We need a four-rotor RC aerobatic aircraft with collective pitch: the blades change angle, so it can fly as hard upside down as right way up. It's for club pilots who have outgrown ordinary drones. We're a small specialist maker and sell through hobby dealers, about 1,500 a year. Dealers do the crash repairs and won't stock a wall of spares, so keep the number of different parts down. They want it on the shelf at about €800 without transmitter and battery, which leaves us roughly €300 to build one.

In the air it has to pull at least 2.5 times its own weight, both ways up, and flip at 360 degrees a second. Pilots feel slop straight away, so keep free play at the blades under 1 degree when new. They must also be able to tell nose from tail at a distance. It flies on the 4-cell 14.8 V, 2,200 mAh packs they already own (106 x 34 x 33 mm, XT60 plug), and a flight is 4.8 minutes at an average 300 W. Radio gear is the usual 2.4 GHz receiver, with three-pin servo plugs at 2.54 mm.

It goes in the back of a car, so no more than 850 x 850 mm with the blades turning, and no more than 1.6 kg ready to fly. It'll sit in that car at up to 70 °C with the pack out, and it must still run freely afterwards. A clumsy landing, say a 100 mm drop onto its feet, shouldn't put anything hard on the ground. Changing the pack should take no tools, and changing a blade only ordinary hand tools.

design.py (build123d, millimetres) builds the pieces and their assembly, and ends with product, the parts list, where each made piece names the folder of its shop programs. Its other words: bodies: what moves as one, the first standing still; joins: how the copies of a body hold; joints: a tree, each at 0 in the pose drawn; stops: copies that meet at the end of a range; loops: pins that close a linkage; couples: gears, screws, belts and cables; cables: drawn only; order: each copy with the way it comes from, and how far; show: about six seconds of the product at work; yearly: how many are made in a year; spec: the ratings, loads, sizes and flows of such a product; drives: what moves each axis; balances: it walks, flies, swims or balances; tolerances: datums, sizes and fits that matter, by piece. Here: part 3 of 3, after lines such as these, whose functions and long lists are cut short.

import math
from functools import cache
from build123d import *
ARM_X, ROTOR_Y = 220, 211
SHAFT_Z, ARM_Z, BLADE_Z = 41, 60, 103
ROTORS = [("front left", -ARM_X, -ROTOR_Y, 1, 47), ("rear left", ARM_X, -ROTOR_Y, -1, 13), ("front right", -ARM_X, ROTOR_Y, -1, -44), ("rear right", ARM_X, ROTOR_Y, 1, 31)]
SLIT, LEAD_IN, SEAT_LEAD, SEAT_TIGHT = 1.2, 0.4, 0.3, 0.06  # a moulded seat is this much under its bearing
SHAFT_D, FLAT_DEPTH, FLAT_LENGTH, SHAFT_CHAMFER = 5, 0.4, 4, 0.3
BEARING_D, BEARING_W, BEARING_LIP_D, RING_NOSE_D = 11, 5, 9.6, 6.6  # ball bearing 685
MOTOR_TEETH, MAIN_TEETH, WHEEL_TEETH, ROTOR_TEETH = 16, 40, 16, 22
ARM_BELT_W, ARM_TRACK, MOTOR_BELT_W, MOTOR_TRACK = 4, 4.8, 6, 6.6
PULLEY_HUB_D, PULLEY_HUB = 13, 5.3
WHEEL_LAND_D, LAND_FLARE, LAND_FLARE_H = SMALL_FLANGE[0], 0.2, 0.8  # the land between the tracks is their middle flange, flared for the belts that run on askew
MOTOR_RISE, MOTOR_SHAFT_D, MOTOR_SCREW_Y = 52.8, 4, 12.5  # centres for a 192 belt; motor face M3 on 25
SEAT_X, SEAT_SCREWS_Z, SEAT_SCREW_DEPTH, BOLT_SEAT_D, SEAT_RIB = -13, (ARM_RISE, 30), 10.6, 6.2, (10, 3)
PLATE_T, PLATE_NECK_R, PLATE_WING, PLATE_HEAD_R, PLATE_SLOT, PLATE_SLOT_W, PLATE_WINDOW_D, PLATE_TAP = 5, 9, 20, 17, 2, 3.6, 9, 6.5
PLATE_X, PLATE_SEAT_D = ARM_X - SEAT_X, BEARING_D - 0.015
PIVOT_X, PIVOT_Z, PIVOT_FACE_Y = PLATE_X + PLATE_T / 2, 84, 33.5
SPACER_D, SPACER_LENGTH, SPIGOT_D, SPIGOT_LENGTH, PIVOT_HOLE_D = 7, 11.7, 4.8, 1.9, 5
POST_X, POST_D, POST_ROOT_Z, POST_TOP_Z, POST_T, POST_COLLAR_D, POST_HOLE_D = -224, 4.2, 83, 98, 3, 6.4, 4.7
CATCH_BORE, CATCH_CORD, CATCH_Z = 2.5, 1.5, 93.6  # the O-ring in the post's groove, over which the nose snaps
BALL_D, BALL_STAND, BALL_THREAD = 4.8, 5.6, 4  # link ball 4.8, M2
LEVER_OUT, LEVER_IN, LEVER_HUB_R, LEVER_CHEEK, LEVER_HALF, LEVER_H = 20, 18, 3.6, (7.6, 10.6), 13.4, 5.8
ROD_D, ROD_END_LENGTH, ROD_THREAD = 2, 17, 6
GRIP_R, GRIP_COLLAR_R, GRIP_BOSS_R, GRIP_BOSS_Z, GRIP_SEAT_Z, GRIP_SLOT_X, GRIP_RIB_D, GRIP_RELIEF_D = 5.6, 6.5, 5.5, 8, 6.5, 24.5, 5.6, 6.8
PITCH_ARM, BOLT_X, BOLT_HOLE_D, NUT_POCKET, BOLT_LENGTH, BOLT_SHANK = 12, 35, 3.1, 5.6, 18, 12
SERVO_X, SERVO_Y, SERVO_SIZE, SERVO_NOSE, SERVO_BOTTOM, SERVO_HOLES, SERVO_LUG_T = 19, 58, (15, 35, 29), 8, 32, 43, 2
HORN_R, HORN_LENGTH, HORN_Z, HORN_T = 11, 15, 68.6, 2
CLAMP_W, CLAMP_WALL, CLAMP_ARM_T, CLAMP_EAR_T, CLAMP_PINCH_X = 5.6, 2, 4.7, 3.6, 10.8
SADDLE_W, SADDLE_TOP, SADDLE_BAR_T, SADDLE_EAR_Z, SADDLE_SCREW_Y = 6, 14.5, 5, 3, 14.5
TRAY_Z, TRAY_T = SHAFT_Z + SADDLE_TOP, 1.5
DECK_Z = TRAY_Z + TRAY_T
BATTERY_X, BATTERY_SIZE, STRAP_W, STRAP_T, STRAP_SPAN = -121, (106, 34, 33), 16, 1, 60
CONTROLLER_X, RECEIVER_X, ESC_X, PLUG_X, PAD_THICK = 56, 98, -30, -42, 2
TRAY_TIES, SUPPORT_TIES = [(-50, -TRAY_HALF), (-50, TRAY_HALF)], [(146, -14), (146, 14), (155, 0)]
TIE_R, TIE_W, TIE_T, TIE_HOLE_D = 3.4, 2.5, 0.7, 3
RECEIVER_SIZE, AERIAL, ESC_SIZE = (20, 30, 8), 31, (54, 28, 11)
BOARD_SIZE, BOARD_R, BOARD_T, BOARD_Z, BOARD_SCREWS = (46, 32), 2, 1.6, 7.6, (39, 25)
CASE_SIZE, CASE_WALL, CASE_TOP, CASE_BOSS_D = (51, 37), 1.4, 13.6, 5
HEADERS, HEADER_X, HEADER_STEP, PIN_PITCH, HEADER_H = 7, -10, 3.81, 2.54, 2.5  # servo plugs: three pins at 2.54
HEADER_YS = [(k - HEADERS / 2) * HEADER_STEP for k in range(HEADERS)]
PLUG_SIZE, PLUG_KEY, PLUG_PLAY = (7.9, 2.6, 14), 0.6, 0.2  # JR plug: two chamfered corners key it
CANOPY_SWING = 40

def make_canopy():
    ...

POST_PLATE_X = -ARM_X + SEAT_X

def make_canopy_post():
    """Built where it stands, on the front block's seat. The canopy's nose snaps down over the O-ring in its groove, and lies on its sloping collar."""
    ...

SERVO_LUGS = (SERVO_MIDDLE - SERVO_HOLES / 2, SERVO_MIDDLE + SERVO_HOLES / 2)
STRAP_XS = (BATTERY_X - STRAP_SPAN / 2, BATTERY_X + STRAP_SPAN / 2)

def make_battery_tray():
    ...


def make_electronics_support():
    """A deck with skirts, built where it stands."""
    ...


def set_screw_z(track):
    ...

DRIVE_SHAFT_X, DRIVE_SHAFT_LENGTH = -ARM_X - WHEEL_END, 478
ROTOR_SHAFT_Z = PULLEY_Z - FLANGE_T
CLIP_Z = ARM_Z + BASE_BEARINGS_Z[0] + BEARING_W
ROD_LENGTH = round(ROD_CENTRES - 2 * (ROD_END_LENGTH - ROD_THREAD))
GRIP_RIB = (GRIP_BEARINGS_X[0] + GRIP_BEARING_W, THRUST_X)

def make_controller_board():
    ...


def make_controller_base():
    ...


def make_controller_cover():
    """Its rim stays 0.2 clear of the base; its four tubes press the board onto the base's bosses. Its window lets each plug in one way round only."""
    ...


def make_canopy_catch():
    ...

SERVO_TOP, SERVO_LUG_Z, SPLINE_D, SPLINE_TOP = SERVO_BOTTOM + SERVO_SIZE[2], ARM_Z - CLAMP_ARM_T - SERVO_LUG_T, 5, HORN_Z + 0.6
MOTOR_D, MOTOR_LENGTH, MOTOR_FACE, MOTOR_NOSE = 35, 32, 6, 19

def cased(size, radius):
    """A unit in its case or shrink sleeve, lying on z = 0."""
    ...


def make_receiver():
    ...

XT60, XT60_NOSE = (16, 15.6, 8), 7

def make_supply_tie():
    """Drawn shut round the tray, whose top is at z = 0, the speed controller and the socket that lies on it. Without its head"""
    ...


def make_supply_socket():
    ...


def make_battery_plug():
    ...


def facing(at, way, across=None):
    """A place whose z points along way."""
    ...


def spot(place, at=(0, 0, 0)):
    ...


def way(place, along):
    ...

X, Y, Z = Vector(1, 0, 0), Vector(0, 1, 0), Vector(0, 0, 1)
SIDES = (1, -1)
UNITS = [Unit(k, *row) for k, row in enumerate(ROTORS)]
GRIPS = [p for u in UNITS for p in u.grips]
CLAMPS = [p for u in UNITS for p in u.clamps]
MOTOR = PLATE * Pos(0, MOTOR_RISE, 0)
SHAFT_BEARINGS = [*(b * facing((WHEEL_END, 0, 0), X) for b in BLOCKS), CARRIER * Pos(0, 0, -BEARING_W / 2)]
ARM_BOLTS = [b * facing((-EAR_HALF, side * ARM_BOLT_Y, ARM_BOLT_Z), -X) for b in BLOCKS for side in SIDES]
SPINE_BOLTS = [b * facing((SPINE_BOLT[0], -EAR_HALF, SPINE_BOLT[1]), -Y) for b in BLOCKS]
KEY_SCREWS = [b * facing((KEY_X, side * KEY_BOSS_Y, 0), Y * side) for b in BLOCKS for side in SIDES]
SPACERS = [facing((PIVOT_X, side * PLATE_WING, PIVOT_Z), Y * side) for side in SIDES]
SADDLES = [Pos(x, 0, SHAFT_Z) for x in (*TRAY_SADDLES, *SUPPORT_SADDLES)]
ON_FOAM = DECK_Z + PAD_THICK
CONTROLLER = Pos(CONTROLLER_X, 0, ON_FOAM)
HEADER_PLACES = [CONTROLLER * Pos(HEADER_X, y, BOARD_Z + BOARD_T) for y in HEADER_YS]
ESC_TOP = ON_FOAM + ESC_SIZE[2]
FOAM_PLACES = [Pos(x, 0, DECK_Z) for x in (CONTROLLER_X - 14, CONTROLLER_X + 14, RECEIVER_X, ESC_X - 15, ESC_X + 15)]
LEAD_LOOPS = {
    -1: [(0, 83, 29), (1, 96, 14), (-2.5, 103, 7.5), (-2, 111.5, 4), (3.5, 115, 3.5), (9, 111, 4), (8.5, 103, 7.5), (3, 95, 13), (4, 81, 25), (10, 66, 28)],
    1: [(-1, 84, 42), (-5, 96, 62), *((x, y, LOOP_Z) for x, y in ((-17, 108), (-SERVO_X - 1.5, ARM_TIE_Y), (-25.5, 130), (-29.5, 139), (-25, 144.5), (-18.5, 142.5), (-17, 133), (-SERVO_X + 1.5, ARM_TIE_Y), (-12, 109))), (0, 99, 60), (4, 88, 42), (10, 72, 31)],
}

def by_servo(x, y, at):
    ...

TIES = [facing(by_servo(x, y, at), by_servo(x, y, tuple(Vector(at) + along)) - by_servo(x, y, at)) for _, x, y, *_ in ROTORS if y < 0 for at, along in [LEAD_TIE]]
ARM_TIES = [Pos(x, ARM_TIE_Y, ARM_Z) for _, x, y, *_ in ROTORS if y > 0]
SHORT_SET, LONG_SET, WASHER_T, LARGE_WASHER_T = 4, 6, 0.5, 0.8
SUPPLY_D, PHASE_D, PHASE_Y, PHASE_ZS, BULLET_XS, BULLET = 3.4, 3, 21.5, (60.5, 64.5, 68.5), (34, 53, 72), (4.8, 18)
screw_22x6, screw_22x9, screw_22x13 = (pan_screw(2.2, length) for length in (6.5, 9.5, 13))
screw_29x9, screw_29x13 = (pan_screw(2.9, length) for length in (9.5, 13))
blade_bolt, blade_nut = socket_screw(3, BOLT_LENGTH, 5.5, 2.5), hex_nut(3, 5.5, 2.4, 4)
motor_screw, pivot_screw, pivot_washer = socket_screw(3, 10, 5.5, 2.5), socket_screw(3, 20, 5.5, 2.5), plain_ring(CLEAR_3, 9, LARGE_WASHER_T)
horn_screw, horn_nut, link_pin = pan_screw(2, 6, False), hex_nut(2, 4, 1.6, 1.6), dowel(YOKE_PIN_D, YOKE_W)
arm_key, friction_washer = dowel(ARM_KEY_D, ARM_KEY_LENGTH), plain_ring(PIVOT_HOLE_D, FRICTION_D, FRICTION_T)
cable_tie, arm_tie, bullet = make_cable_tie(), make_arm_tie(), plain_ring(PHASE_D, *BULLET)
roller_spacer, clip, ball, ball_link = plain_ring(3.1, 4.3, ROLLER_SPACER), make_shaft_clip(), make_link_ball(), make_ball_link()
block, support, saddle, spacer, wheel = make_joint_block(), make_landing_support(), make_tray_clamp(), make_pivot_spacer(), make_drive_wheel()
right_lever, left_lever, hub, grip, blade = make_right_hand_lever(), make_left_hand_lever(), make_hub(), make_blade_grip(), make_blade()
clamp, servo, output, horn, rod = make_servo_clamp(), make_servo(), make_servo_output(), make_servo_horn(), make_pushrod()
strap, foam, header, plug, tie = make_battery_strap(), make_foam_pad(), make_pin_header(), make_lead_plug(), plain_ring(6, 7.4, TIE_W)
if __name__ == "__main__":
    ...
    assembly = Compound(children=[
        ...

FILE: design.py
        *[p * Pos(BOLT_X, 0, 0) * blade for u in UNITS if u.twist < 0 for p in u.grips],  # Front rotor blade
        *[p * Pos(BOLT_X, 0, 0) * blade for u in UNITS if u.twist > 0 for p in u.grips],  # Rear rotor blade
        *[p * facing((BOLT_X, 0, u.hand * GRIP_SEAT_Z), Z * u.hand) * blade_bolt for u in UNITS for p in u.grips],  # Blade bolt
        *[p * facing((BOLT_X, 0, -u.hand * GRIP_SEAT_Z), Z * -u.hand, X) * blade_nut for u in UNITS for p in u.grips],  # Blade nut
        *[p * clamp for p in CLAMPS],  # Servo clamp
        *[p * Pos(CLAMP_PINCH_X, 0, SLIT + CLAMP_EAR_T) * screw_22x9 for p in CLAMPS],  # Clamp screw
        *[u.servo * servo for u in UNITS],  # Servo
        *[u.servo * output for u in UNITS],  # Servo output
        *[u.servo * facing((0, lug, SERVO_LUG_Z), -Z) * screw_22x6 for u in UNITS for lug in SERVO_LUGS],  # Servo screw
        *[u.horn * horn for u in UNITS],  # Servo horn
        *[u.horn * Pos(0, 0, HORN_Z + HORN_T) * horn_screw for u in UNITS],  # Horn screw
        *[u.horn * facing((HORN_R, 0, HORN_Z - BALL_STAND), -Z) * ball for u in UNITS],  # Horn ball
        *[u.horn * Pos(HORN_R, 0, HORN_Z + HORN_T) * horn_nut for u in UNITS],  # Horn nut
        *[u.rod * rod for u in UNITS],  # Pushrod
        *[p * ball_link for u in UNITS for p in u.rod_ends],  # Ball link
        *[p * saddle for p in SADDLES],  # Tray clamp
        *[p * Pos(0, SADDLE_SCREW_Y, SADDLE_TOP + TRAY_T) * screw_22x13 for p in SADDLES],  # Tray pinch screw
        *[p * Pos(0, -SADDLE_SCREW_Y, SADDLE_TOP + TRAY_T) * screw_22x6 for p in SADDLES],  # Tray screw
        Pos(0, 0, TRAY_Z) * make_battery_tray(),  # Battery tray-1
        Pos(0, 0, 0) * make_electronics_support(),  # Electronics support-1
        Pos(BATTERY_X, 0, DECK_Z) * cased(BATTERY_SIZE, 2),  # Battery-1
        *[Pos(x, 0, TRAY_Z) * strap for x in STRAP_XS],  # Battery strap
        *[p * foam for p in FOAM_PLACES],  # Foam pad
        CONTROLLER * make_controller_base(),  # Controller base-1
        CONTROLLER * Pos(0, 0, BOARD_Z) * make_controller_board(),  # Controller board-1
        CONTROLLER * make_controller_cover(),  # Controller cover-1
        *[CONTROLLER * Pos(a * BOARD_SCREWS[0] / 2, b * BOARD_SCREWS[1] / 2, CASE_TOP) * screw_22x13 for a in SIDES for b in SIDES],  # Controller screw
        *[p * header for p in HEADER_PLACES],  # Pin header
        *[p * Pos(0, 0, HEADER_H) * plug for p in HEADER_PLACES],  # Lead plug
        Pos(RECEIVER_X, 0, ON_FOAM) * make_receiver(),  # Receiver-1
        Pos(ESC_X, 0, ON_FOAM) * cased(ESC_SIZE, 2.5),  # Speed controller-1
        Pos(PLUG_X, 0, ESC_TOP) * make_supply_socket(),  # Supply socket-1
        Pos(PLUG_X, 0, ESC_TOP) * make_battery_plug(),  # Battery plug-1
        Pos(ESC_X, 0, DECK_Z) * make_supply_tie(),  # Supply tie-1
        *[p * tie for p in TIES],  # Lead tie
        *[p * arm_tie for p in ARM_TIES],  # Arm tie
        *[Pos(x, y, DECK_Z) * cable_tie for x, y in TRAY_TIES + SUPPORT_TIES],  # Cable tie
        *[facing((x, PHASE_Y, z), X) * bullet for x, z in zip(BULLET_XS, PHASE_ZS)],  # Phase plug
        Pos(0, 0, 0) * make_canopy_post(),  # Canopy post-1
        *[facing((POST_PLATE_X - POST_T, 0, SHAFT_Z + z), -X) * screw_29x9 for z in SEAT_SCREWS_Z],  # Post screw
        Pos(POST_X, 0, CATCH_Z) * make_canopy_catch(),  # Canopy catch-1
        *[p * spacer for p in SPACERS],  # Pivot spacer
        *[p * Pos(0, 0, SPACER_LENGTH) * friction_washer for p in SPACERS],  # Friction washer
        *[p * Pos(0, 0, SPACER_LENGTH + SPIGOT_LENGTH) * pivot_washer for p in SPACERS],  # Pivot washer
        *[p * Pos(0, 0, SPACER_LENGTH + SPIGOT_LENGTH + LARGE_WASHER_T) * pivot_screw for p in SPACERS],  # Pivot screw
        Pos(0, 0, 0) * make_canopy(),  # Canopy-1
    ])


# ---- The product

def made(name, material, finish, **more):
    return {name: {"folder": name.lower().replace(" ", "_").replace("-", "_"), "material": material, "finish": finish, **more}}


def thread(male, d, pitch, start, end):
    return {"male": male, "d": d, "pitch": pitch, "from": list(start), "to": list(end)}


def set_screw_thread(bore, z, outside):
    return [thread(False, 3, 0.5, (outside / 2, 0, z), (bore / 2, 0, z))]


def numbered(piece, count):
    return [f"{piece}-{k + 1}" for k in range(count)]


NYLON, BLACK, ALLOY, ANODISED = "PA6-GF30", "#1c1c1e plastic", "aluminium 6061-T6", "#151517 anodised"
# The stud forms its own thread in grip and lever; on the thin horn it takes a nut
BALL_IN_PLASTIC, BALL_IN_NUT = ({"bought": "link ball 4.8 with M2 stud", "material": "stainless steel 303", "finish": "steel", "grams": 0.7, "threads": [thread(True, 2, pitch, (0, 0, -BALL_STAND), (0, 0, -BALL_STAND - BALL_THREAD))]} for pitch in (-0.4, 0.4))
SLIDER_BEARING = {"bought": "ball bearing MR117ZZ 7x11x3", "material": "bearing steel 100Cr6", "finish": "steel", "grams": 0.35}
GRIP_BEARING = {"bought": "ball bearing MR84ZZ 4x8x3", "material": "bearing steel 100Cr6", "finish": "steel", "grams": 0.28}
THRUST_BEARING = {"bought": "thrust ball bearing F4-8M 4x8x3.5", "material": "bearing steel 100Cr6", "finish": "steel", "grams": 0.3}
PLATE_BEARING_UNIT = {"bought": "flanged ball bearing F685ZZ 5x11x5", "material": "bearing steel 100Cr6", "finish": "steel"}
SERVO = "mini digital servo 35x15x29 with potentiometer, 6 V 1 A, 0.4 N m, 0.08 s per 60 deg"
OUTRUNNER = "brushless outrunner motor 3532, 1400 KV, 14.8 V, 600 W"

pieces = {
    **made("Canopy", "PC", "#f2551d paint", flexible=True),
    **made("Canopy post", NYLON, BLACK),
    **made("Pivot spacer", ALLOY, "aluminium"),
    **made("Centre tube", ALLOY, ANODISED),
    **made("Arm tube", ALLOY, ANODISED),
    **made("Joint block", NYLON, BLACK),
    **made("Landing support", "PA6", "white plastic"),
    **made("Motor plate", ALLOY, ANODISED, threads=[thread(False, 3, 0.5, (s * PLATE_WING, PIVOT_Z - SHAFT_Z, PLATE_T / 2), (s * (PLATE_WING - PLATE_TAP), PIVOT_Z - SHAFT_Z, PLATE_T / 2)) for s in SIDES]),
    **made("Bearing carrier", "rubber NBR", "black rubber"),
    **made("Tray clamp", NYLON, BLACK),
    **made("Battery tray", "phenolic laminate", BLACK),
    **made("Electronics support", "PA6", BLACK),
    **made("Drive shaft", "hardened shaft steel", "steel"),
    **made("Drive wheel", ALLOY, "aluminium", set=True, threads=set_screw_thread(SHAFT_D, 0, WHEEL_LAND_D)),
    **made("Main pulley", ALLOY, "aluminium", threads=set_screw_thread(SHAFT_D, set_screw_z(MOTOR_TRACK), PULLEY_HUB_D)),
    **made("Motor pulley", ALLOY, "aluminium", set=True, threads=set_screw_thread(MOTOR_SHAFT_D, set_screw_z(MOTOR_TRACK), PULLEY_HUB_D)),
    **made("Rotor pulley", ALLOY, "aluminium", set=True, threads=set_screw_thread(SHAFT_D, set_screw_z(ARM_TRACK), PULLEY_HUB_D)),
    **made("Rotor flange", "aluminium 5052-H32", "aluminium"),
    **made("Small flange", "aluminium 5052-H32", "aluminium"),
    **made("Rotor base", NYLON, BLACK),
    **made("Rotor base cap", NYLON, BLACK),
    **made("Rotor shaft", "alloy steel 42CrMo4", "steel"),
    **made("Guide roller", "acetal (POM)", BLACK),
    **made("Slider sleeve", "brass C360", "brass"),
    **made("Slider ring", NYLON, BLACK),
    **made("Yoke", "acetal (POM)", BLACK),
    **made("Pitch link", "acetal (POM)", BLACK),
    **made("Right-hand pitch lever", NYLON, BLACK),
    **made("Left-hand pitch lever", NYLON, BLACK),
    **made("Lever bush", "brass C360", "brass"),
    **made("Hub", "alloy steel 42CrMo4", "nickel"),
    **made("Blade grip", NYLON, BLACK),
    **made("Front rotor blade", NYLON, "#ff4a30 plastic", folder="rotor_blade"),
    **made("Rear rotor blade", NYLON, "#2a2a2d plastic", folder="rotor_blade"),
    **made("Servo clamp", NYLON, BLACK),
    **made("Pushrod", "stainless steel 304", "stainless steel", threads=[thread(True, ROD_D, 0.4, (0, 0, s * ROD_LENGTH / 2), (0, 0, s * (ROD_LENGTH / 2 - ROD_THREAD - 2))) for s in SIDES]),
    **made("Controller base", "ABS", "grey plastic"),
    **made("Controller cover", "ABS", "grey plastic"),
    **made("Controller board", "FR4", "green"),
    **made("Foam pad", "foam", "dark grey foam"),
    **{f"{name} bearing {part}": {"bought": f"BEARING {size}"} for name, size in (("Shaft", 685), ("Rotor", 685), ("Roller", 683)) for part in ("outer", "inner")},
    "Plate bearing outer": PLATE_BEARING_UNIT | {"grams": 1.6}, "Plate bearing inner": PLATE_BEARING_UNIT | {"grams": 0.6},
    "Slider bearing outer": SLIDER_BEARING, "Slider bearing inner": SLIDER_BEARING,
    "Grip bearing outer": GRIP_BEARING, "Grip bearing inner": GRIP_BEARING,
    "Thrust bearing housing washer": THRUST_BEARING, "Thrust bearing shaft washer": THRUST_BEARING,
    "Grip ball": BALL_IN_PLASTIC, "Lever ball": BALL_IN_PLASTIC, "Horn ball": BALL_IN_NUT,
    "Grip shim": {"bought": "shim ring 4x6x0.3", "material": "stainless steel 304", "finish": "steel", "grams": 0.04},  # passes the blade's pull from the thrust bearing to the outer bearing's inner ring
    "Roller spacer": {"bought": "spacer sleeve 3.1x4.3x4", "material": "brass C360", "finish": "brass", "grams": 0.24},
    "Pivot washer": {"bought": "large washer ISO 7093 M3", "material": "stainless steel 304", "finish": "steel", "grams": 0.35},
    "Pivot screw": {"bought": "ISO4762 M3x20", "finish": "stainless steel"},
    "Link pin": {"bought": "ISO2338 1.5x6", "finish": "stainless steel"},
    "Arm key": {"bought": "ISO2338 3x22", "finish": "stainless steel"},
    "Blade bolt": {"bought": "socket head blade bolt M3x18 with 12 of plain shank, class 12.9", "material": "alloy steel 42CrMo4", "finish": "blackened steel", "grams": 1.3, "threads": [thread(True, 3, 0.5, (0, 0, -BOLT_SHANK), (0, 0, -BOLT_LENGTH))]},
    "Pinch nut": {"bought": "nylon-insert lock nut DIN 985 M2.5", "material": "cold-heading steel C10C", "finish": "blackened steel", "grams": 0.3, "threads": [thread(False, 2.5, 0.45, (0, 0, 0), (0, 0, 3.5))]},
    "Lead tie": {"bought": "twist tie 2.5 wide", "material": "PVC", "finish": BLACK, "grams": 0.1},

    "Cable tie": {"bought": "cable tie 2.5 x 100", "material": "PA6", "finish": BLACK, "grams": 0.1},
    "Arm tie": {"bought": "cable tie 2.5 x 100", "material": "PA6", "finish": BLACK, "grams": 0.1},
    "Supply tie": {"bought": "cable tie 2.5 x 140", "material": "PA6", "finish": BLACK, "grams": 0.2},
    "Phase plug": {"bought": "bullet connector pair 3.5, 50 A, in shrink sleeve", "material": "brass C360", "finish": BLACK, "grams": 1.4},
    "Canopy catch": {"bought": "ORING 2.5x1.5", "material": "rubber EPDM", "finish": "black rubber"},
    "Friction washer": {"bought": "rubber washer 5x9x1.5", "material": "rubber EPDM", "finish": "black rubber", "grams": 0.1},
    "Ball link": {"bought": "snap-on ball link 4.8, M2", "material": "acetal (POM)", "finish": BLACK, "grams": 0.3, "threads": [thread(False, ROD_D, 0.4, (ROD_END_LENGTH, 0, 0), (ROD_END_LENGTH - ROD_THREAD - 2, 0, 0))]},
    "Motor stator": {"bought": OUTRUNNER, "material": "aluminium 6061-T6", "finish": ANODISED, "grams": 62, "threads": [thread(False, 3, 0.5, (s * MOTOR_SCREW_Y, 0, 0), (s * MOTOR_SCREW_Y, 0, -MOTOR_FACE)) for s in SIDES]},
    "Motor rotor": {"bought": OUTRUNNER, "material": "steel C45", "finish": "steel", "grams": 43},
    "Motor belt": {"bought": "toothed belt HTD 192-3M-6, 3 mm pitch, 6 wide", "material": "rubber CR", "finish": "black rubber", "grams": 3},
    **{f"{u.name.capitalize()} belt": {"bought": f"toothed belt HTD 480-3M-4, 3 mm pitch, 4 wide ({u.name})", "material": "rubber CR", "finish": "black rubber", "grams": 4.5} for u in UNITS},
    "Servo": {"bought": SERVO, "material": "PA6", "finish": BLACK, "grams": 21},
    "Servo output": {"bought": SERVO, "material": "brass C360", "finish": "brass", "grams": 1, "threads": [thread(False, 2, 0.4, (0, 0, SPLINE_TOP), (0, 0, SPLINE_TOP - 6))]},
    "Servo horn": {"bought": "splined servo horn, 15 mm", "material": "PA6", "finish": BLACK, "grams": 0.5},
    "Battery": {"bought": "lithium-polymer battery 4S 14.8 V 2.2 Ah 35C", "finish": "#2b3f73 plastic", "grams": 235},
    "Battery strap": {"bought": "hook-and-loop strap 16 x 200", "material": "fabric", "finish": "black fabric", "grams": 2.5},
    "Speed controller": {"bought": "brushless speed controller 14.8 V 50 A with 6 V 5 A regulator on two leads and low-voltage cut-off", "finish": "#b02020 plastic", "grams": 45},
    "Receiver": {"bought": "2.4 GHz receiver with serial output and failsafe, 6 V", "finish": BLACK, "grams": 7},
    "Supply socket": {"bought": "XT60 male connector, 60 A", "material": "PA6", "finish": "yellow plastic", "grams": 3.5},
    "Battery plug": {"bought": "XT60 female connector, 60 A", "material": "PA6", "finish": "yellow plastic", "grams": 3.5},
    "Pin header": {"bought": "pin header 1x3, 2.54 pitch, 3 A", "material": "brass C260", "finish": BLACK, "grams": 0.2},
    "Lead plug": {"bought": "servo plug, 3 pins at 2.54", "material": "PA6", "finish": BLACK, "grams": 0.4},
    # Set screws, horn nuts and all screws that go into metal are fitted with thread lock; the pivot screws, beside the canopy, have a nylon patch instead
    **{name: {"bought": size, "finish": "blackened steel"} for size, names in {
        "TAPPING 2.2x6.5": ("Servo screw", "Tray screw"), "TAPPING 2.2x9.5": ("Base screw", "Clamp screw"), "TAPPING 2.2x13": ("Lever screw", "Tray pinch screw", "Controller screw"),
        "TAPPING 2.9x9.5": ("Support screw", "Post screw", "Key screw"), "TAPPING 2.9x13": ("Plate screw", "Roller screw"),
        "ISO4026 M3x4": ("Drive set screw", "Rotor set screw"), "ISO4026 M3x6": ("Wheel set screw",),
        "ISO4762 M2.5x6": ("Grip screw",), "ISO4762 M2.5x12": ("Pinch bolt",), "ISO4762 M3x10": ("Motor screw",),
        "ISO7045 M2x6": ("Horn screw",), "ISO10511 M3": ("Blade nut",), "ISO4032 M2": ("Horn nut",),
        "ISO7089 M2.5": ("Grip washer", "Pinch washer"), "ISO7089 M3": ("Motor washer",), "DIN6799 4": ("Shaft clip",),
    }.items() for name in names},
}

# The controller ends each servo's travel at 15 degrees of pitch each way, where the four rotors take all that the motor gives
SERVO_RANGE, SLIDER_RANGE = [-21, 9], [-4.5, 2]
bodies = {
    "frame": ["Centre tube-1"],
    "drive shaft": ["Drive shaft-1", "Main pulley-1", "Drive set screw-1", *numbered("Drive wheel", 2), *numbered("Small flange", 4), *numbered("Wheel set screw", 2), *numbered("Shaft bearing inner", 3), "Plate bearing inner-1"],
    "motor": ["Motor rotor-1", "Motor pulley-1", "Small flange-5", "Drive set screw-2"],
    "canopy": ["Canopy-1"],
}
joints = [
    {"name": "motor", "type": "hinge", "on": "frame", "moves": "motor", "at": spot(MOTOR), "axis": [1, 0, 0]},
    {"name": "drive shaft", "type": "hinge", "on": "frame", "moves": "drive shaft", "at": spot(SHAFT_BEARINGS[1]), "axis": [1, 0, 0]},
    {"name": "canopy", "type": "hinge", "on": "frame", "moves": "canopy", "at": [PIVOT_X, 0, PIVOT_Z], "axis": [0, 1, 0], "range": [0, CANOPY_SWING], "holds_by": ["Friction washer-1", "Canopy-1"]},  # shut, its nose is also caught under the post's O-ring
]
stops = [{"joint": "canopy", "at": 0, "between": ["Canopy-1", "Canopy post-1"]}, {"joint": "canopy", "at": CANOPY_SWING, "between": ["Canopy-1", "Arm tube-2"]}]
couples = [{"follows": "drive shaft", "drive": "motor", "between": ["Main pulley-1", "Motor pulley-1"], "belt": "Motor belt-1"}]
# 6.8 N mm an ampere: 30 A lasting, 41 A at the peak
drives = [{"joint": "motor", "by": ["Motor stator-1", "Motor rotor-1"], "rated": 0.2, "peak": 0.27, "speed": 1400 * 14.8 * 6}]
loops = []
joins = [
    *([f"Joint block-{k}", "Centre tube-1", "clamp"] for k in (1, 2)),
    *([saddle, "Centre tube-1", how] for saddle in numbered("Tray clamp", 4) for how in ("snap", "clamp")),
    *([key, f"Joint block-{k // 2 + 1}", "press"] for k, key in enumerate(numbered("Arm key", 4))),
    ["Shaft bearing inner-3", "Drive shaft-1", "glue"],  # retaining compound: the shaft carries its middle bearing to its place, and keeps it square
    ["Bearing carrier-1", "Centre tube-1", "press"],
    *([outer, seat, "press"] for outer, seat in zip(numbered("Shaft bearing outer", 3), ("Joint block-1", "Joint block-2", "Bearing carrier-1"))),
    ["Plate bearing outer-1", "Motor plate-1", "press"],
    *([seat, ring, "stake"] for ring, seat in zip(numbered("Small flange", 5), ("Drive wheel-1", "Drive wheel-1", "Drive wheel-2", "Drive wheel-2", "Motor pulley-1"))),
    *([pad, deck, "glue"] for pad, deck in zip(numbered("Foam pad", 5), ["Electronics support-1"] * 3 + ["Battery tray-1"] * 2)),  # the tape's own adhesive
    *([unit, pad, "glue"] for pad, unit in zip(numbered("Foam pad", 5), ("Controller base-1", "Controller base-1", "Receiver-1", "Speed controller-1", "Speed controller-1"))),
    *(["Supply tie-1", held, "tie"] for held in ("Battery tray-1", "Speed controller-1", "Supply socket-1")),  # one hand holds the socket while the other pulls the plug
    *([strap, held, "tie"] for strap in numbered("Battery strap", 2) for held in ("Battery-1", "Battery tray-1")),  # closed by hook and loop
    *([tie, deck, "tie"] for tie, deck in zip(numbered("Cable tie", 5), ["Battery tray-1"] * 2 + ["Electronics support-1"] * 3)),
    *([tie, arm, "tie"] for tie, arm in zip(numbered("Arm tie", 2), ("Arm tube-3", "Arm tube-4"))),
    ["Battery plug-1", "Supply socket-1", "press"],  # plugged, and held by its sprung contacts
    *([header, "Controller board-1", "solder"] for header in numbered("Pin header", HEADERS)),
    *([plug, header, "press"] for plug, header in zip(numbered("Lead plug", HEADERS), numbered("Pin header", HEADERS))),  # plugged likewise
]


def put(copies, along=None, travel=20, **more):
    copies = [copies] if isinstance(copies, str) else list(copies)
    return {"put": copies, **({"from": list(along), "travel": travel} if along is not None else {}), **more}


def group(name, *steps):
    return {"group": name, "steps": list(steps)}


def rings(name, number):
    return [f"{name} bearing outer-{number}", f"{name} bearing inner-{number}"]


arm_steps, belt_steps, servo_steps, blade_steps = [], {}, [], []
for u in UNITS:
    n, name, one, two = u.number + 1, u.name, lambda piece: u.copies(piece)[0], lambda piece: u.copies(piece, 2)
    lever_copy = f"{'Right' if u.hand > 0 else 'Left'}-hand pitch lever-{u.number // 2 + 1}"
    blade_copies = [f"{'Front' if u.twist < 0 else 'Rear'} rotor blade-{u.number // 2 * 2 + k}" for k in (1, 2)]
    belt_copy, block_copy, wheel_copy = f"{name.capitalize()} belt-1", f"Joint block-{u.number % 2 + 1}", f"Drive wheel-{u.number % 2 + 1}"
    across, inboard, flat_side = Vector(way(u.foot, X)), Vector(way(u.foot, Y)), way(u.shaft, Y)
    grip_outers, grip_inners = u.copies("Grip bearing outer", 4), u.copies("Grip bearing inner", 4)
    slider_copies = [one("Slider sleeve"), one("Yoke"), *two("Slider bearing inner")]
    ring_copies = [one("Slider ring"), *two("Slider bearing outer")]
    bodies |= {
        f"{name} rotor": [*map(one, ("Rotor shaft", "Shaft clip", "Rotor pulley", "Rotor flange", "Hub")), *grip_inners, *(c for piece in ("Rotor set screw", "Rotor bearing inner", "Thrust bearing shaft washer", "Grip shim", "Grip washer", "Grip screw") for c in two(piece))],
        f"{name} slider": slider_copies + two("Link pin"),
        f"{name} ring": ring_copies,
        f"{name} lever": [lever_copy, one("Lever ball")],
        f"{name} horn": [*map(one, ("Servo output", "Servo horn", "Horn screw", "Horn ball", "Horn nut"))],
        f"{name} rod": [one("Pushrod"), *two("Ball link")],
        f"{name} roller": [one("Guide roller"), one("Roller bearing outer")],
    }
    joints += [
        {"name": f"{name} rotor", "type": "hinge", "on": "frame", "moves": f"{name} rotor", "at": spot(u.base), "axis": [0, 0, u.hand]},
        {"name": f"{name} servo", "type": "hinge", "on": "frame", "moves": f"{name} horn", "at": spot(u.servo, (0, 0, SERVO_TOP)), "axis": [0, 0, -u.hand], "range": SERVO_RANGE},
        {"name": f"{name} rod", "type": "ball", "on": f"{name} horn", "moves": f"{name} rod", "at": spot(u.rod_ends[1]), "axis": [0, 0, 1]},
        {"name": f"{name} lever", "type": "hinge", "on": "frame", "moves": f"{name} lever", "at": spot(u.lever), "axis": list(across)},
        {"name": f"{name} slider", "type": "slide", "on": f"{name} rotor", "moves": f"{name} slider", "at": spot(u.sleeve), "axis": [0, 0, 1], "range": SLIDER_RANGE},
        {"name": f"{name} ring", "type": "hinge", "on": f"{name} slider", "moves": f"{name} ring", "at": spot(u.ring), "axis": [0, 0, 1]},
        {"name": f"{name} roller", "type": "hinge", "on": "frame", "moves": f"{name} roller", "at": spot(u.roller), "axis": [0, 0, u.hand]},
    ]
    couples += [{"follows": f"{name} rotor", "drive": "drive shaft", "ratio": WHEEL_TEETH / ROTOR_TEETH, "between": [one("Rotor pulley"), wheel_copy], "belt": belt_copy}]  # through a quarter twist
    couples += [{"follows": f"{name} roller", "drive": f"{name} rotor", "between": [one("Guide roller"), one("Rotor pulley")], "belt": belt_copy, "crossed": True}]
    drives += [{"joint": f"{name} servo", "by": [one("Servo"), one("Servo output")], "rated": 0.2, "peak": 0.4, "speed": 750}]
    loops += [
        {"between": [f"{name} rod", f"{name} lever"], "type": "ball", "at": spot(u.rod_ends[0])},
        {"between": [f"{name} lever", f"{name} ring"], "type": "slot", "at": spot(u.ring, (sum(LEVER_CHEEK) / 2, 0, 0)), "axis": list(across), "along": way(u.lever, Y)},
    ]
    joins += [
        [block_copy, one("Arm tube"), "clamp"], [one("Rotor base"), one("Arm tube"), "clamp"],
        *([clamp, one("Arm tube"), how] for clamp in two("Servo clamp") for how in ("snap", "clamp")),
        [one("Shaft clip"), one("Rotor shaft"), "snap"], [one("Rotor pulley"), one("Rotor flange"), "stake"], [one("Yoke"), one("Slider sleeve"), "snap"],
        [one("Roller bearing outer"), one("Guide roller"), "press"],
        *([inner, one("Rotor shaft"), "press"] for inner in two("Rotor bearing inner")),  # a light press: the shaft is ground to js5
        *([outer, one("Slider ring"), "press"] for outer in two("Slider bearing outer")),
        *([pin, one("Yoke"), "press"] for pin in two("Link pin")),
    ]
    grip_steps = []
    for k in (0, 1):
        out, which = Vector(way(u.stubs[k], X)), lambda piece: two(piece)[k]
        bodies[f"{name} grip {k + 1}"] = [blade_copies[k], *grip_outers[2 * k:2 * k + 2], *map(which, ("Blade grip", "Thrust bearing housing washer", "Grip ball", "Blade bolt", "Blade nut"))]
        bodies[f"{name} link {k + 1}"] = [which("Pitch link")]
        joints += [
            {"name": f"{name} pitch {k + 1}", "type": "hinge", "on": f"{name} rotor", "moves": f"{name} grip {k + 1}", "at": spot(u.stubs[k], (sum(GRIP_RIB) / 2, 0, 0)), "axis": list(out * u.hand)},
            {"name": f"{name} link {k + 1}", "type": "hinge", "on": f"{name} slider", "moves": f"{name} link {k + 1}", "at": spot(u.links[k]), "axis": list(out)},
        ]
        loops += [{"between": [f"{name} link {k + 1}", f"{name} grip {k + 1}"], "type": "ball", "at": spot(u.grips[k], (0, PITCH_ARM, 0))}]
        joins += [[outer, which("Blade grip"), "press"] for outer in (*grip_outers[2 * k:2 * k + 2], which("Thrust bearing housing washer"))]
        arm_steps += [group(  # the outer bearing shuts the thrust bearing and the shim in, so that the grip goes onto its stub as one unit
            f"{name} grip {k + 1}", put(which("Blade grip")), put(rings("Grip", 4 * u.number + 2 * k + 1), -out, 8), put([which("Thrust bearing housing washer"), which("Thrust bearing shaft washer")], out, 30),
            put(which("Grip shim"), out, 26), put(rings("Grip", 4 * u.number + 2 * k + 2), out, 26), put(which("Grip ball"), -out, 10),
        )]
        grip_steps += [
            put(f"@{name} grip {k + 1}", out, 26), put(which("Grip washer"), out, 22), put(which("Grip screw"), out, 28),
            put(which("Pitch link"), -out, 4.3, aside={c: [0, 0, -6] for c in slider_copies + ring_copies}),
        ]
        up = Vector(way(u.grips[k], Z)) * u.hand
        blade_steps += [put(blade_copies[k], out, 20), put(which("Blade nut"), -up, 8), put(which("Blade bolt"), up, 24)]
    arm_steps += [
        group(f"{name} shaft", put(one("Rotor shaft")), put(one("Shaft clip"), way(u.shaft, -X), 10), put(rings("Rotor", 2 * n), Z, 48), put(rings("Rotor", 2 * n - 1), -Z, 22)),
        group(f"{name} pulley", put(one("Rotor pulley")), put(one("Rotor flange"), -Z, 5)),
        group(f"{name} roller", put(one("Guide roller")), put(rings("Roller", n), -Z, 8)),
        group(f"{name} slider", put(one("Slider ring")), put(rings("Slider", 2 * n - 1), -Z, 6), put(rings("Slider", 2 * n), Z, 6), put(one("Slider sleeve"), -Z, 20), put(one("Yoke"), Z, 12)),
        group(f"{name} lever", put(lever_copy), put(one("Lever ball"), across * u.hand, 8)),
        group(
            f"{name} arm", put(one("Rotor base")), put(f"@{name} shaft", across, 15), put(one("Arm tube"), across, 15), put(one("Rotor base cap"), across, 15), put(u.copies("Base screw", 3), across, 14),
            put(f"@{name} slider", Z, 35), put(one("Hub"), Z, 14), put(two("Rotor set screw")[1], flat_side, 8), *grip_steps,
            put(two("Link pin"), way(u.yoke, X), 8),
            put(f"@{name} lever", way(u.lever, Y), 32),
            *(put(two(piece)[k], across * side, 16) for k, side in enumerate(SIDES) for piece in ("Lever bush", "Lever screw")),
            *(put(clamp, inboard, 75) for clamp in two("Servo clamp")),
        ),
        put(f"@{name} arm", -inboard, 30),
    ]
    belt_steps[name] = [
        put(f"@{name} pulley", -Z, 18), put(belt_copy, in_place="threaded"), put(two("Rotor set screw")[0], flat_side, 7),
        put(one("Roller spacer"), -Z, 12), put(f"@{name} roller", -Z, 12), put(one("Roller screw"), -Z, 18),
    ]
    servo_steps += [
        put([one("Servo"), one("Servo output")], -Z, 40), put(two("Servo screw"), -Z, 28), put(two("Clamp screw"), Z, 14),
        group(f"{name} rod", put(one("Pushrod")), *(put(end, way(u.rod_ends[k], -X), 10) for k, end in enumerate(two("Ball link")))),
        put(f"@{name} rod", way(u.rod_ends[0], Z), 8),
        group(f"{name} horn", put(one("Servo horn")), put(one("Horn ball"), -Z, 8), put(one("Horn nut"), Z, 5)),
        put(f"@{name} horn", Z, 12), put(one("Horn screw"), Z, 10),
    ]


def pinch_steps(places, first):
    steps = []
    for k, p in enumerate(places, first):
        steps += [put(f"Pinch nut-{k}", way(p, -Z), 6), put(f"Pinch washer-{k}", way(p, Z), 6), put(f"Pinch bolt-{k}", way(p, Z), 15)]
    return steps


order = [
    put("Centre tube-1"),
    *(put(f"Tray clamp-{k}", -X, 175) for k in (2, 1)), *(put(f"Tray clamp-{k}", X, 205) for k in (3, 4)),
    group("carrier", put("Bearing carrier-1"), put(rings("Shaft", 3), -X, 8)),
    group("drive shaft", put("Drive shaft-1"), put("@carrier", -X, DRIVE_SHAFT_LENGTH / 2)),
    put("@drive shaft", X, DRIVE_SHAFT_LENGTH),
    *(step for k, out in ((1, -X), (2, X)) for step in (group(f"block {k}", put(f"Joint block-{k}"), put(rings("Shaft", k), out, 26), put([f"Arm key-{2 * k - 1}", f"Arm key-{2 * k}"], out, 24)), put(f"@block {k}", out, 72))),
    *(put(f"Key screw-{k}", way(p, Z), 12) for k, p in enumerate(KEY_SCREWS, 1)),
    *pinch_steps(SPINE_BOLTS, len(ARM_BOLTS) + 1),
    *(step for k, out in ((1, -X), (2, X)) for step in (group(f"wheel {k}", put(f"Drive wheel-{k}"), put(f"Small flange-{2 * k - 1}", X, 5), put(f"Small flange-{2 * k}", -X, 5)), put(f"@wheel {k}", out, 45), put(f"Wheel set screw-{k}", -Z, 14))),
    *arm_steps,
    # Each endless belt is hung on its wheel from the free end, the inner ones first, through the way under the block. Its pulley is laid in the loop
    # and both are raised onto the rotor shaft together, so that no taut belt climbs a flange; then the arm is drawn out along its key to tension it
    *(step for name in ("front left", "rear right", "front right", "rear left") for step in belt_steps[name]),
    *pinch_steps(ARM_BOLTS, 1),
    group("motor plate", put("Motor plate-1"), put(rings("Plate", 1), X, 8), put(["Motor stator-1", "Motor rotor-1"], -X, 25), put(numbered("Motor washer", 2), X, 5), put(numbered("Motor screw", 2), X, 14)),
    put("@motor plate", X, 75), put(numbered("Plate screw", 2), X, 25),
    put("Main pulley-1", X, 18), put("Drive set screw-1", -Z, 22),  # set against its bearing with the feeler still behind the front wheel: these two hold the shaft endwise
    group("motor pulley", put("Motor pulley-1"), put("Small flange-5", X, 5)),
    put("@motor pulley", X, 18), put("Drive set screw-2", Z, 20), put("Motor belt-1", in_place="threaded"),  # looped on likewise, and tensioned in the motor's slots
    *servo_steps,
    put(numbered("Landing support", 2), -Z, 30), put(numbered("Support screw", 4), -Z, 14),
    put("Canopy post-1", -X, 20), put(numbered("Post screw", 2), -X, 14), put("Canopy catch-1", Z, 8),
    put(["Battery tray-1", "Electronics support-1"], Z, 40), put(numbered("Tray screw", 4) + numbered("Tray pinch screw", 4), Z, 18),
    group("board", put("Controller board-1"), put(numbered("Pin header", HEADERS), Z, 8)),
    group("controller", put("Controller base-1"), put("@board", Z, 10), put("Controller cover-1", Z, 20), put(numbered("Controller screw", 4), Z, 16)),
    put(numbered("Foam pad", 5), Z, 10), put("@controller", Z, 15), put(["Receiver-1", "Speed controller-1"], Z, 15), put("Supply socket-1", Z, 15), put("Supply tie-1", in_place="tied"), put(numbered("Lead plug", HEADERS), Z, 12),
    put("Battery-1", Z, 40), put(numbered("Battery strap", 2), in_place="tied"), put("Battery plug-1", -X, 9),
    put(numbered("Phase plug", 3), Y, 10), put(numbered("Lead tie", 2) + numbered("Arm tie", 2) + numbered("Cable tie", 5), in_place="tied"),
    *blade_steps,
    *(put(f"{piece}-{k + 1}", Y * side, 15) for k, side in enumerate(SIDES) for piece in ("Pivot spacer", "Friction washer")),
    put("Canopy-1", Z, 110),
    *(put(f"{piece}-{k + 1}", Y * side, 25) for k, side in enumerate(SIDES) for piece in ("Pivot washer", "Pivot screw")),
]


def headings(points):
    """At each point, the tangent of the arc through the one before and the one after."""
    ways = [((p - a) / (p - a).length ** 2 + (b - p) / (b - p).length ** 2).normalized() for a, p, b in zip(points, points[1:], points[2:])]
    return [(points[1] - points[0]).normalized(), *ways, (points[-1] - points[-2]).normalized()]


def cable(d, finish, points, ways):
    return {"d": d, "finish": finish, "through": [["frame", [round(v, 3) for v in p], [round(v, 3) for v in w]] for p, w in zip(points, ways)]}


CORE_D, CORE_COLOURS = 1.3, ("#4a2a18 plastic", "#d0281c plastic", "#f0661e plastic")
PLUG_AT_X, PLUG_TOP = CONTROLLER_X + HEADER_X, ON_FOAM + BOARD_Z + BOARD_T + HEADER_H + PLUG_SIZE[2]


def ribbon(plug, sense, *points, count=3):
    """Ground, 6 V and signal side by side; they come along sense * x and drop into their plug."""
    points = [Vector(p) for p in (*points, *((PLUG_AT_X - sense * back, HEADER_YS[plug], PLUG_TOP + up) for back, up in ((19, 10.5), (9, 14), (2.5, 10.5), (0, 3), (0, 0))))]
    across, sides, steps = X, [], [PIN_PITCH, *[CORE_D + 0.05] * (len(points) - 3), PIN_PITCH, PIN_PITCH]
    for along in headings(points)[::-1]:
        across = (across - along * across.dot(along)).normalized()
        sides.insert(0, across)
    cores = [[p + side * (k * step) for p, side, step in zip(points, sides, steps)] for k in (-1, 0, 1)]
    return [cable(CORE_D, colour, core, headings(core)) for core, colour in zip(cores[:count], CORE_COLOURS)]


def servo_lead(x, y, plug):
    fore, side = x // ARM_X, y // ROTOR_Y
    out, z = SERVO_Y + SERVO_NOSE, SERVO_BOTTOM + 4
    loop = [by_servo(x, y, at) for at in ((0, out, z), (0, out + 5, z), *LEAD_LOOPS[side])]
    inside = [(187, 50, 36), (184, 31, 47), (166, 23.5, 60), (100, 23, 61), (58, 20.5, 60.5), (44, 20, 60.5), (5, 19, 76)] if fore < 0 else [(187, 50, 38), (184, 31, 52), (170, 21, 62), (152, 14.5, 60.5), (141, 13.5, 61), (116, 10, 74), (88, 8, 82)]
    return ribbon(plug, -fore, *loop, *((fore * a, side * b, c) for a, b, c in inside))


def power_lead(d, finish, *corners):
    """Straight between its corners, which it rounds at three diameters."""
    with BuildLine() as line:
        FilletPolyline(*corners, radius=3.05 * d)
    path, reached, steps = line.wire(), 0, [0]
    for edge in path.order_edges():
        steps += [reached + edge.length * part for part in ((0.25, 0.5, 0.75, 1) if edge.geom_type == GeomType.CIRCLE else (1,))]
        reached += edge.length
    return cable(d, finish, [path @ (step / reached) for step in steps], [path % (step / reached) for step in steps])


def phase_lead(y, z, in_bundle, on_motor):
    """Along the right of the deck and through its plug, bundled at the last tie, then over the motor's bell to its stator."""
    end, radial = ESC_X + ESC_SIZE[0] / 2, Z.rotate(Axis.X, on_motor)
    tie = Vector(*SUPPORT_TIES[2], DECK_Z + TIE_R) + Z.rotate(Axis.X, in_bundle) * 1.8
    stator = Vector(PLATE_X - MOTOR_FACE / 2, 0, SHAFT_Z + MOTOR_RISE) + radial * (MOTOR_D / 2)
    over = stator + radial * 10
    return power_lead(PHASE_D, "black silicone", (end, y, ON_FOAM + 5), (end + 7, y, ON_FOAM + 5), (24 - y / 2, PHASE_Y, z), (111 + 2 * tie.Y, PHASE_Y, z), tie - X * (17 - 2 * tie.Y), tie + X * (17 + DECK_Z - tie.Z), over - X * (50 + tie.Z - DECK_Z), over, stator)


def supply_leads(side, finish):
    """The battery's lead leaves its front and runs back along its side, which gives the slack to unplug it."""
    pole, z, front = 3.6 * side, ESC_TOP + XT60[2] / 2, BATTERY_X - BATTERY_SIZE[0] / 2
    plug, socket, beside = PLUG_X + XT60_NOSE - XT60[0], PLUG_X + XT60[0], 25 * side
    from_battery = [(front, pole), (front - 12, pole), (front - 12, beside), (plug - 13, beside), (plug - 13, pole), (plug, pole)]
    return [power_lead(SUPPLY_D, finish, *((x, y, z) for x, y in from_battery)), power_lead(SUPPLY_D, finish, (socket, pole, z), (socket + 12, pole, z), (socket + 18, pole, ESC_TOP))]


# Rails, drivers and leads
#   14.8 V, 14 A in a hover and 41 A peak: battery - XT60 pair, the only hard disconnect - speed controller, on two 14 AWG leads
#     a flight pack has no fuse and no protection board: the speed controller cuts off at low voltage, and the pack is charged off the craft
#   three phases, 41 A peak: speed controller - bullet plugs - motor, on 16 AWG leads; it senses the rotor by back-EMF, and there is no brake
#   6 V, 4.1 A peak (four servos at 1 A, receiver and logic 0.1 A): the speed controller's 5 A regulator - two 22 AWG leads side by side, 2.05 A on each 3 A contact -
#     plug 3 (6 V and ground) and plug 4 (6 V, ground and throttle) of the controller board, with 100 uF - the other five plugs; the cover keys every plug
#   3.3 V, 60 mA: the board's regulator - processor and gyro
#   plugs 1, 2, 6, 7: pulse, 6 V and ground to the front left, rear left, rear right and front right servo, 1 A peak each; each has its potentiometer
#   plug 5: the receiver's serial line; the transmitter's interlock switch or a lost signal cuts the throttle
cables = [
    *supply_leads(1, "red silicone"), *supply_leads(-1, "black silicone"),
    *(phase_lead(*row) for row in zip((5, 0, -5), PHASE_ZS, (120, -120, 0), (14, -14, 0))),
    *(core for (_, x, y, *_), plug in zip(ROTORS, (0, 1, 6, 5)) for core in servo_lead(x, y, plug)),
    *(core for plug, y, count in ((2, -11, 2), (3, -8.5, 3)) for core in ribbon(plug, 1, (ESC_X + ESC_SIZE[0] / 2, y, ON_FOAM + 6), (4, y, ON_FOAM + 7), (16, HEADER_YS[plug] - 1.5, 78), count=count)),
    *ribbon(4, -1, *((RECEIVER_X - back, HEADER_YS[4], ON_FOAM + RECEIVER_SIZE[2] + up) for back, up in ((3, 0), (3, 3), (14, 17)))),
]


def pitches(*angles):
    return {f"{u.name} servo": angle for u, angle in zip(UNITS, angles)}


LOW, HIGH = SERVO_RANGE[0] + 1, SERVO_RANGE[1] - 1
FLAT = (LOW + HIGH) / 2
MANOEUVRES = [(FLAT,) * 4, (HIGH,) * 4, (HIGH, HIGH, LOW, LOW), (LOW, HIGH, LOW, HIGH), (HIGH, FLAT, FLAT, HIGH), (LOW,) * 4, (0,) * 4]
show = [
    {"move": {"canopy": CANOPY_SWING}, "seconds": 0.7}, {"move": {"canopy": 0}, "seconds": 0.6},
    *({"move": {"motor": 990 * (k + 1), **pitches(*angles)}, "seconds": 0.7, "steady": True} for k, angles in enumerate(MANOEUVRES)),
]

# A blade's pull at 6,000 rpm, a rotor's lift at 15 degrees of pitch, and the side force that bends its shaft as a flip at 360 degrees a second does (1.5 N m)
LOADS = [
    {"on": "Front rotor blade-1", "newtons": 360, "way": way(GRIPS[0], X), "at": spot(GRIPS[0], (BOLT_X + 51, 0, 0))},
    {"on": "Hub-1", "newtons": 10, "way": [0, 0, 1], "at": spot(UNITS[0].hub)},
    {"on": "Hub-1", "newtons": 40, "way": [1, 0, 0], "at": spot(UNITS[0].hub)},
]

product = {
    "name": "Collective-pitch quadcopter",
    "yearly": 1500,
    "pieces": pieces, "bodies": bodies, "joins": joins, "joints": joints, "loops": loops, "couples": couples, "drives": drives, "order": order,
    "stops": stops, "cables": cables, "show": show, "balances": True,
    "tolerances": {"Rotor shaft": {"general": "ISO 2768-mK", "features": [{"at": [0, SHAFT_D / 2, CLIP_Z - ROTOR_SHAFT_Z - BEARING_W / 2], "size": "js5", "ra": 0.4}]}},
    "spec": {"grams": 1230, "volts": 14.8, "watts": 300, "run_hours": 0.08, "loads": LOADS},
}
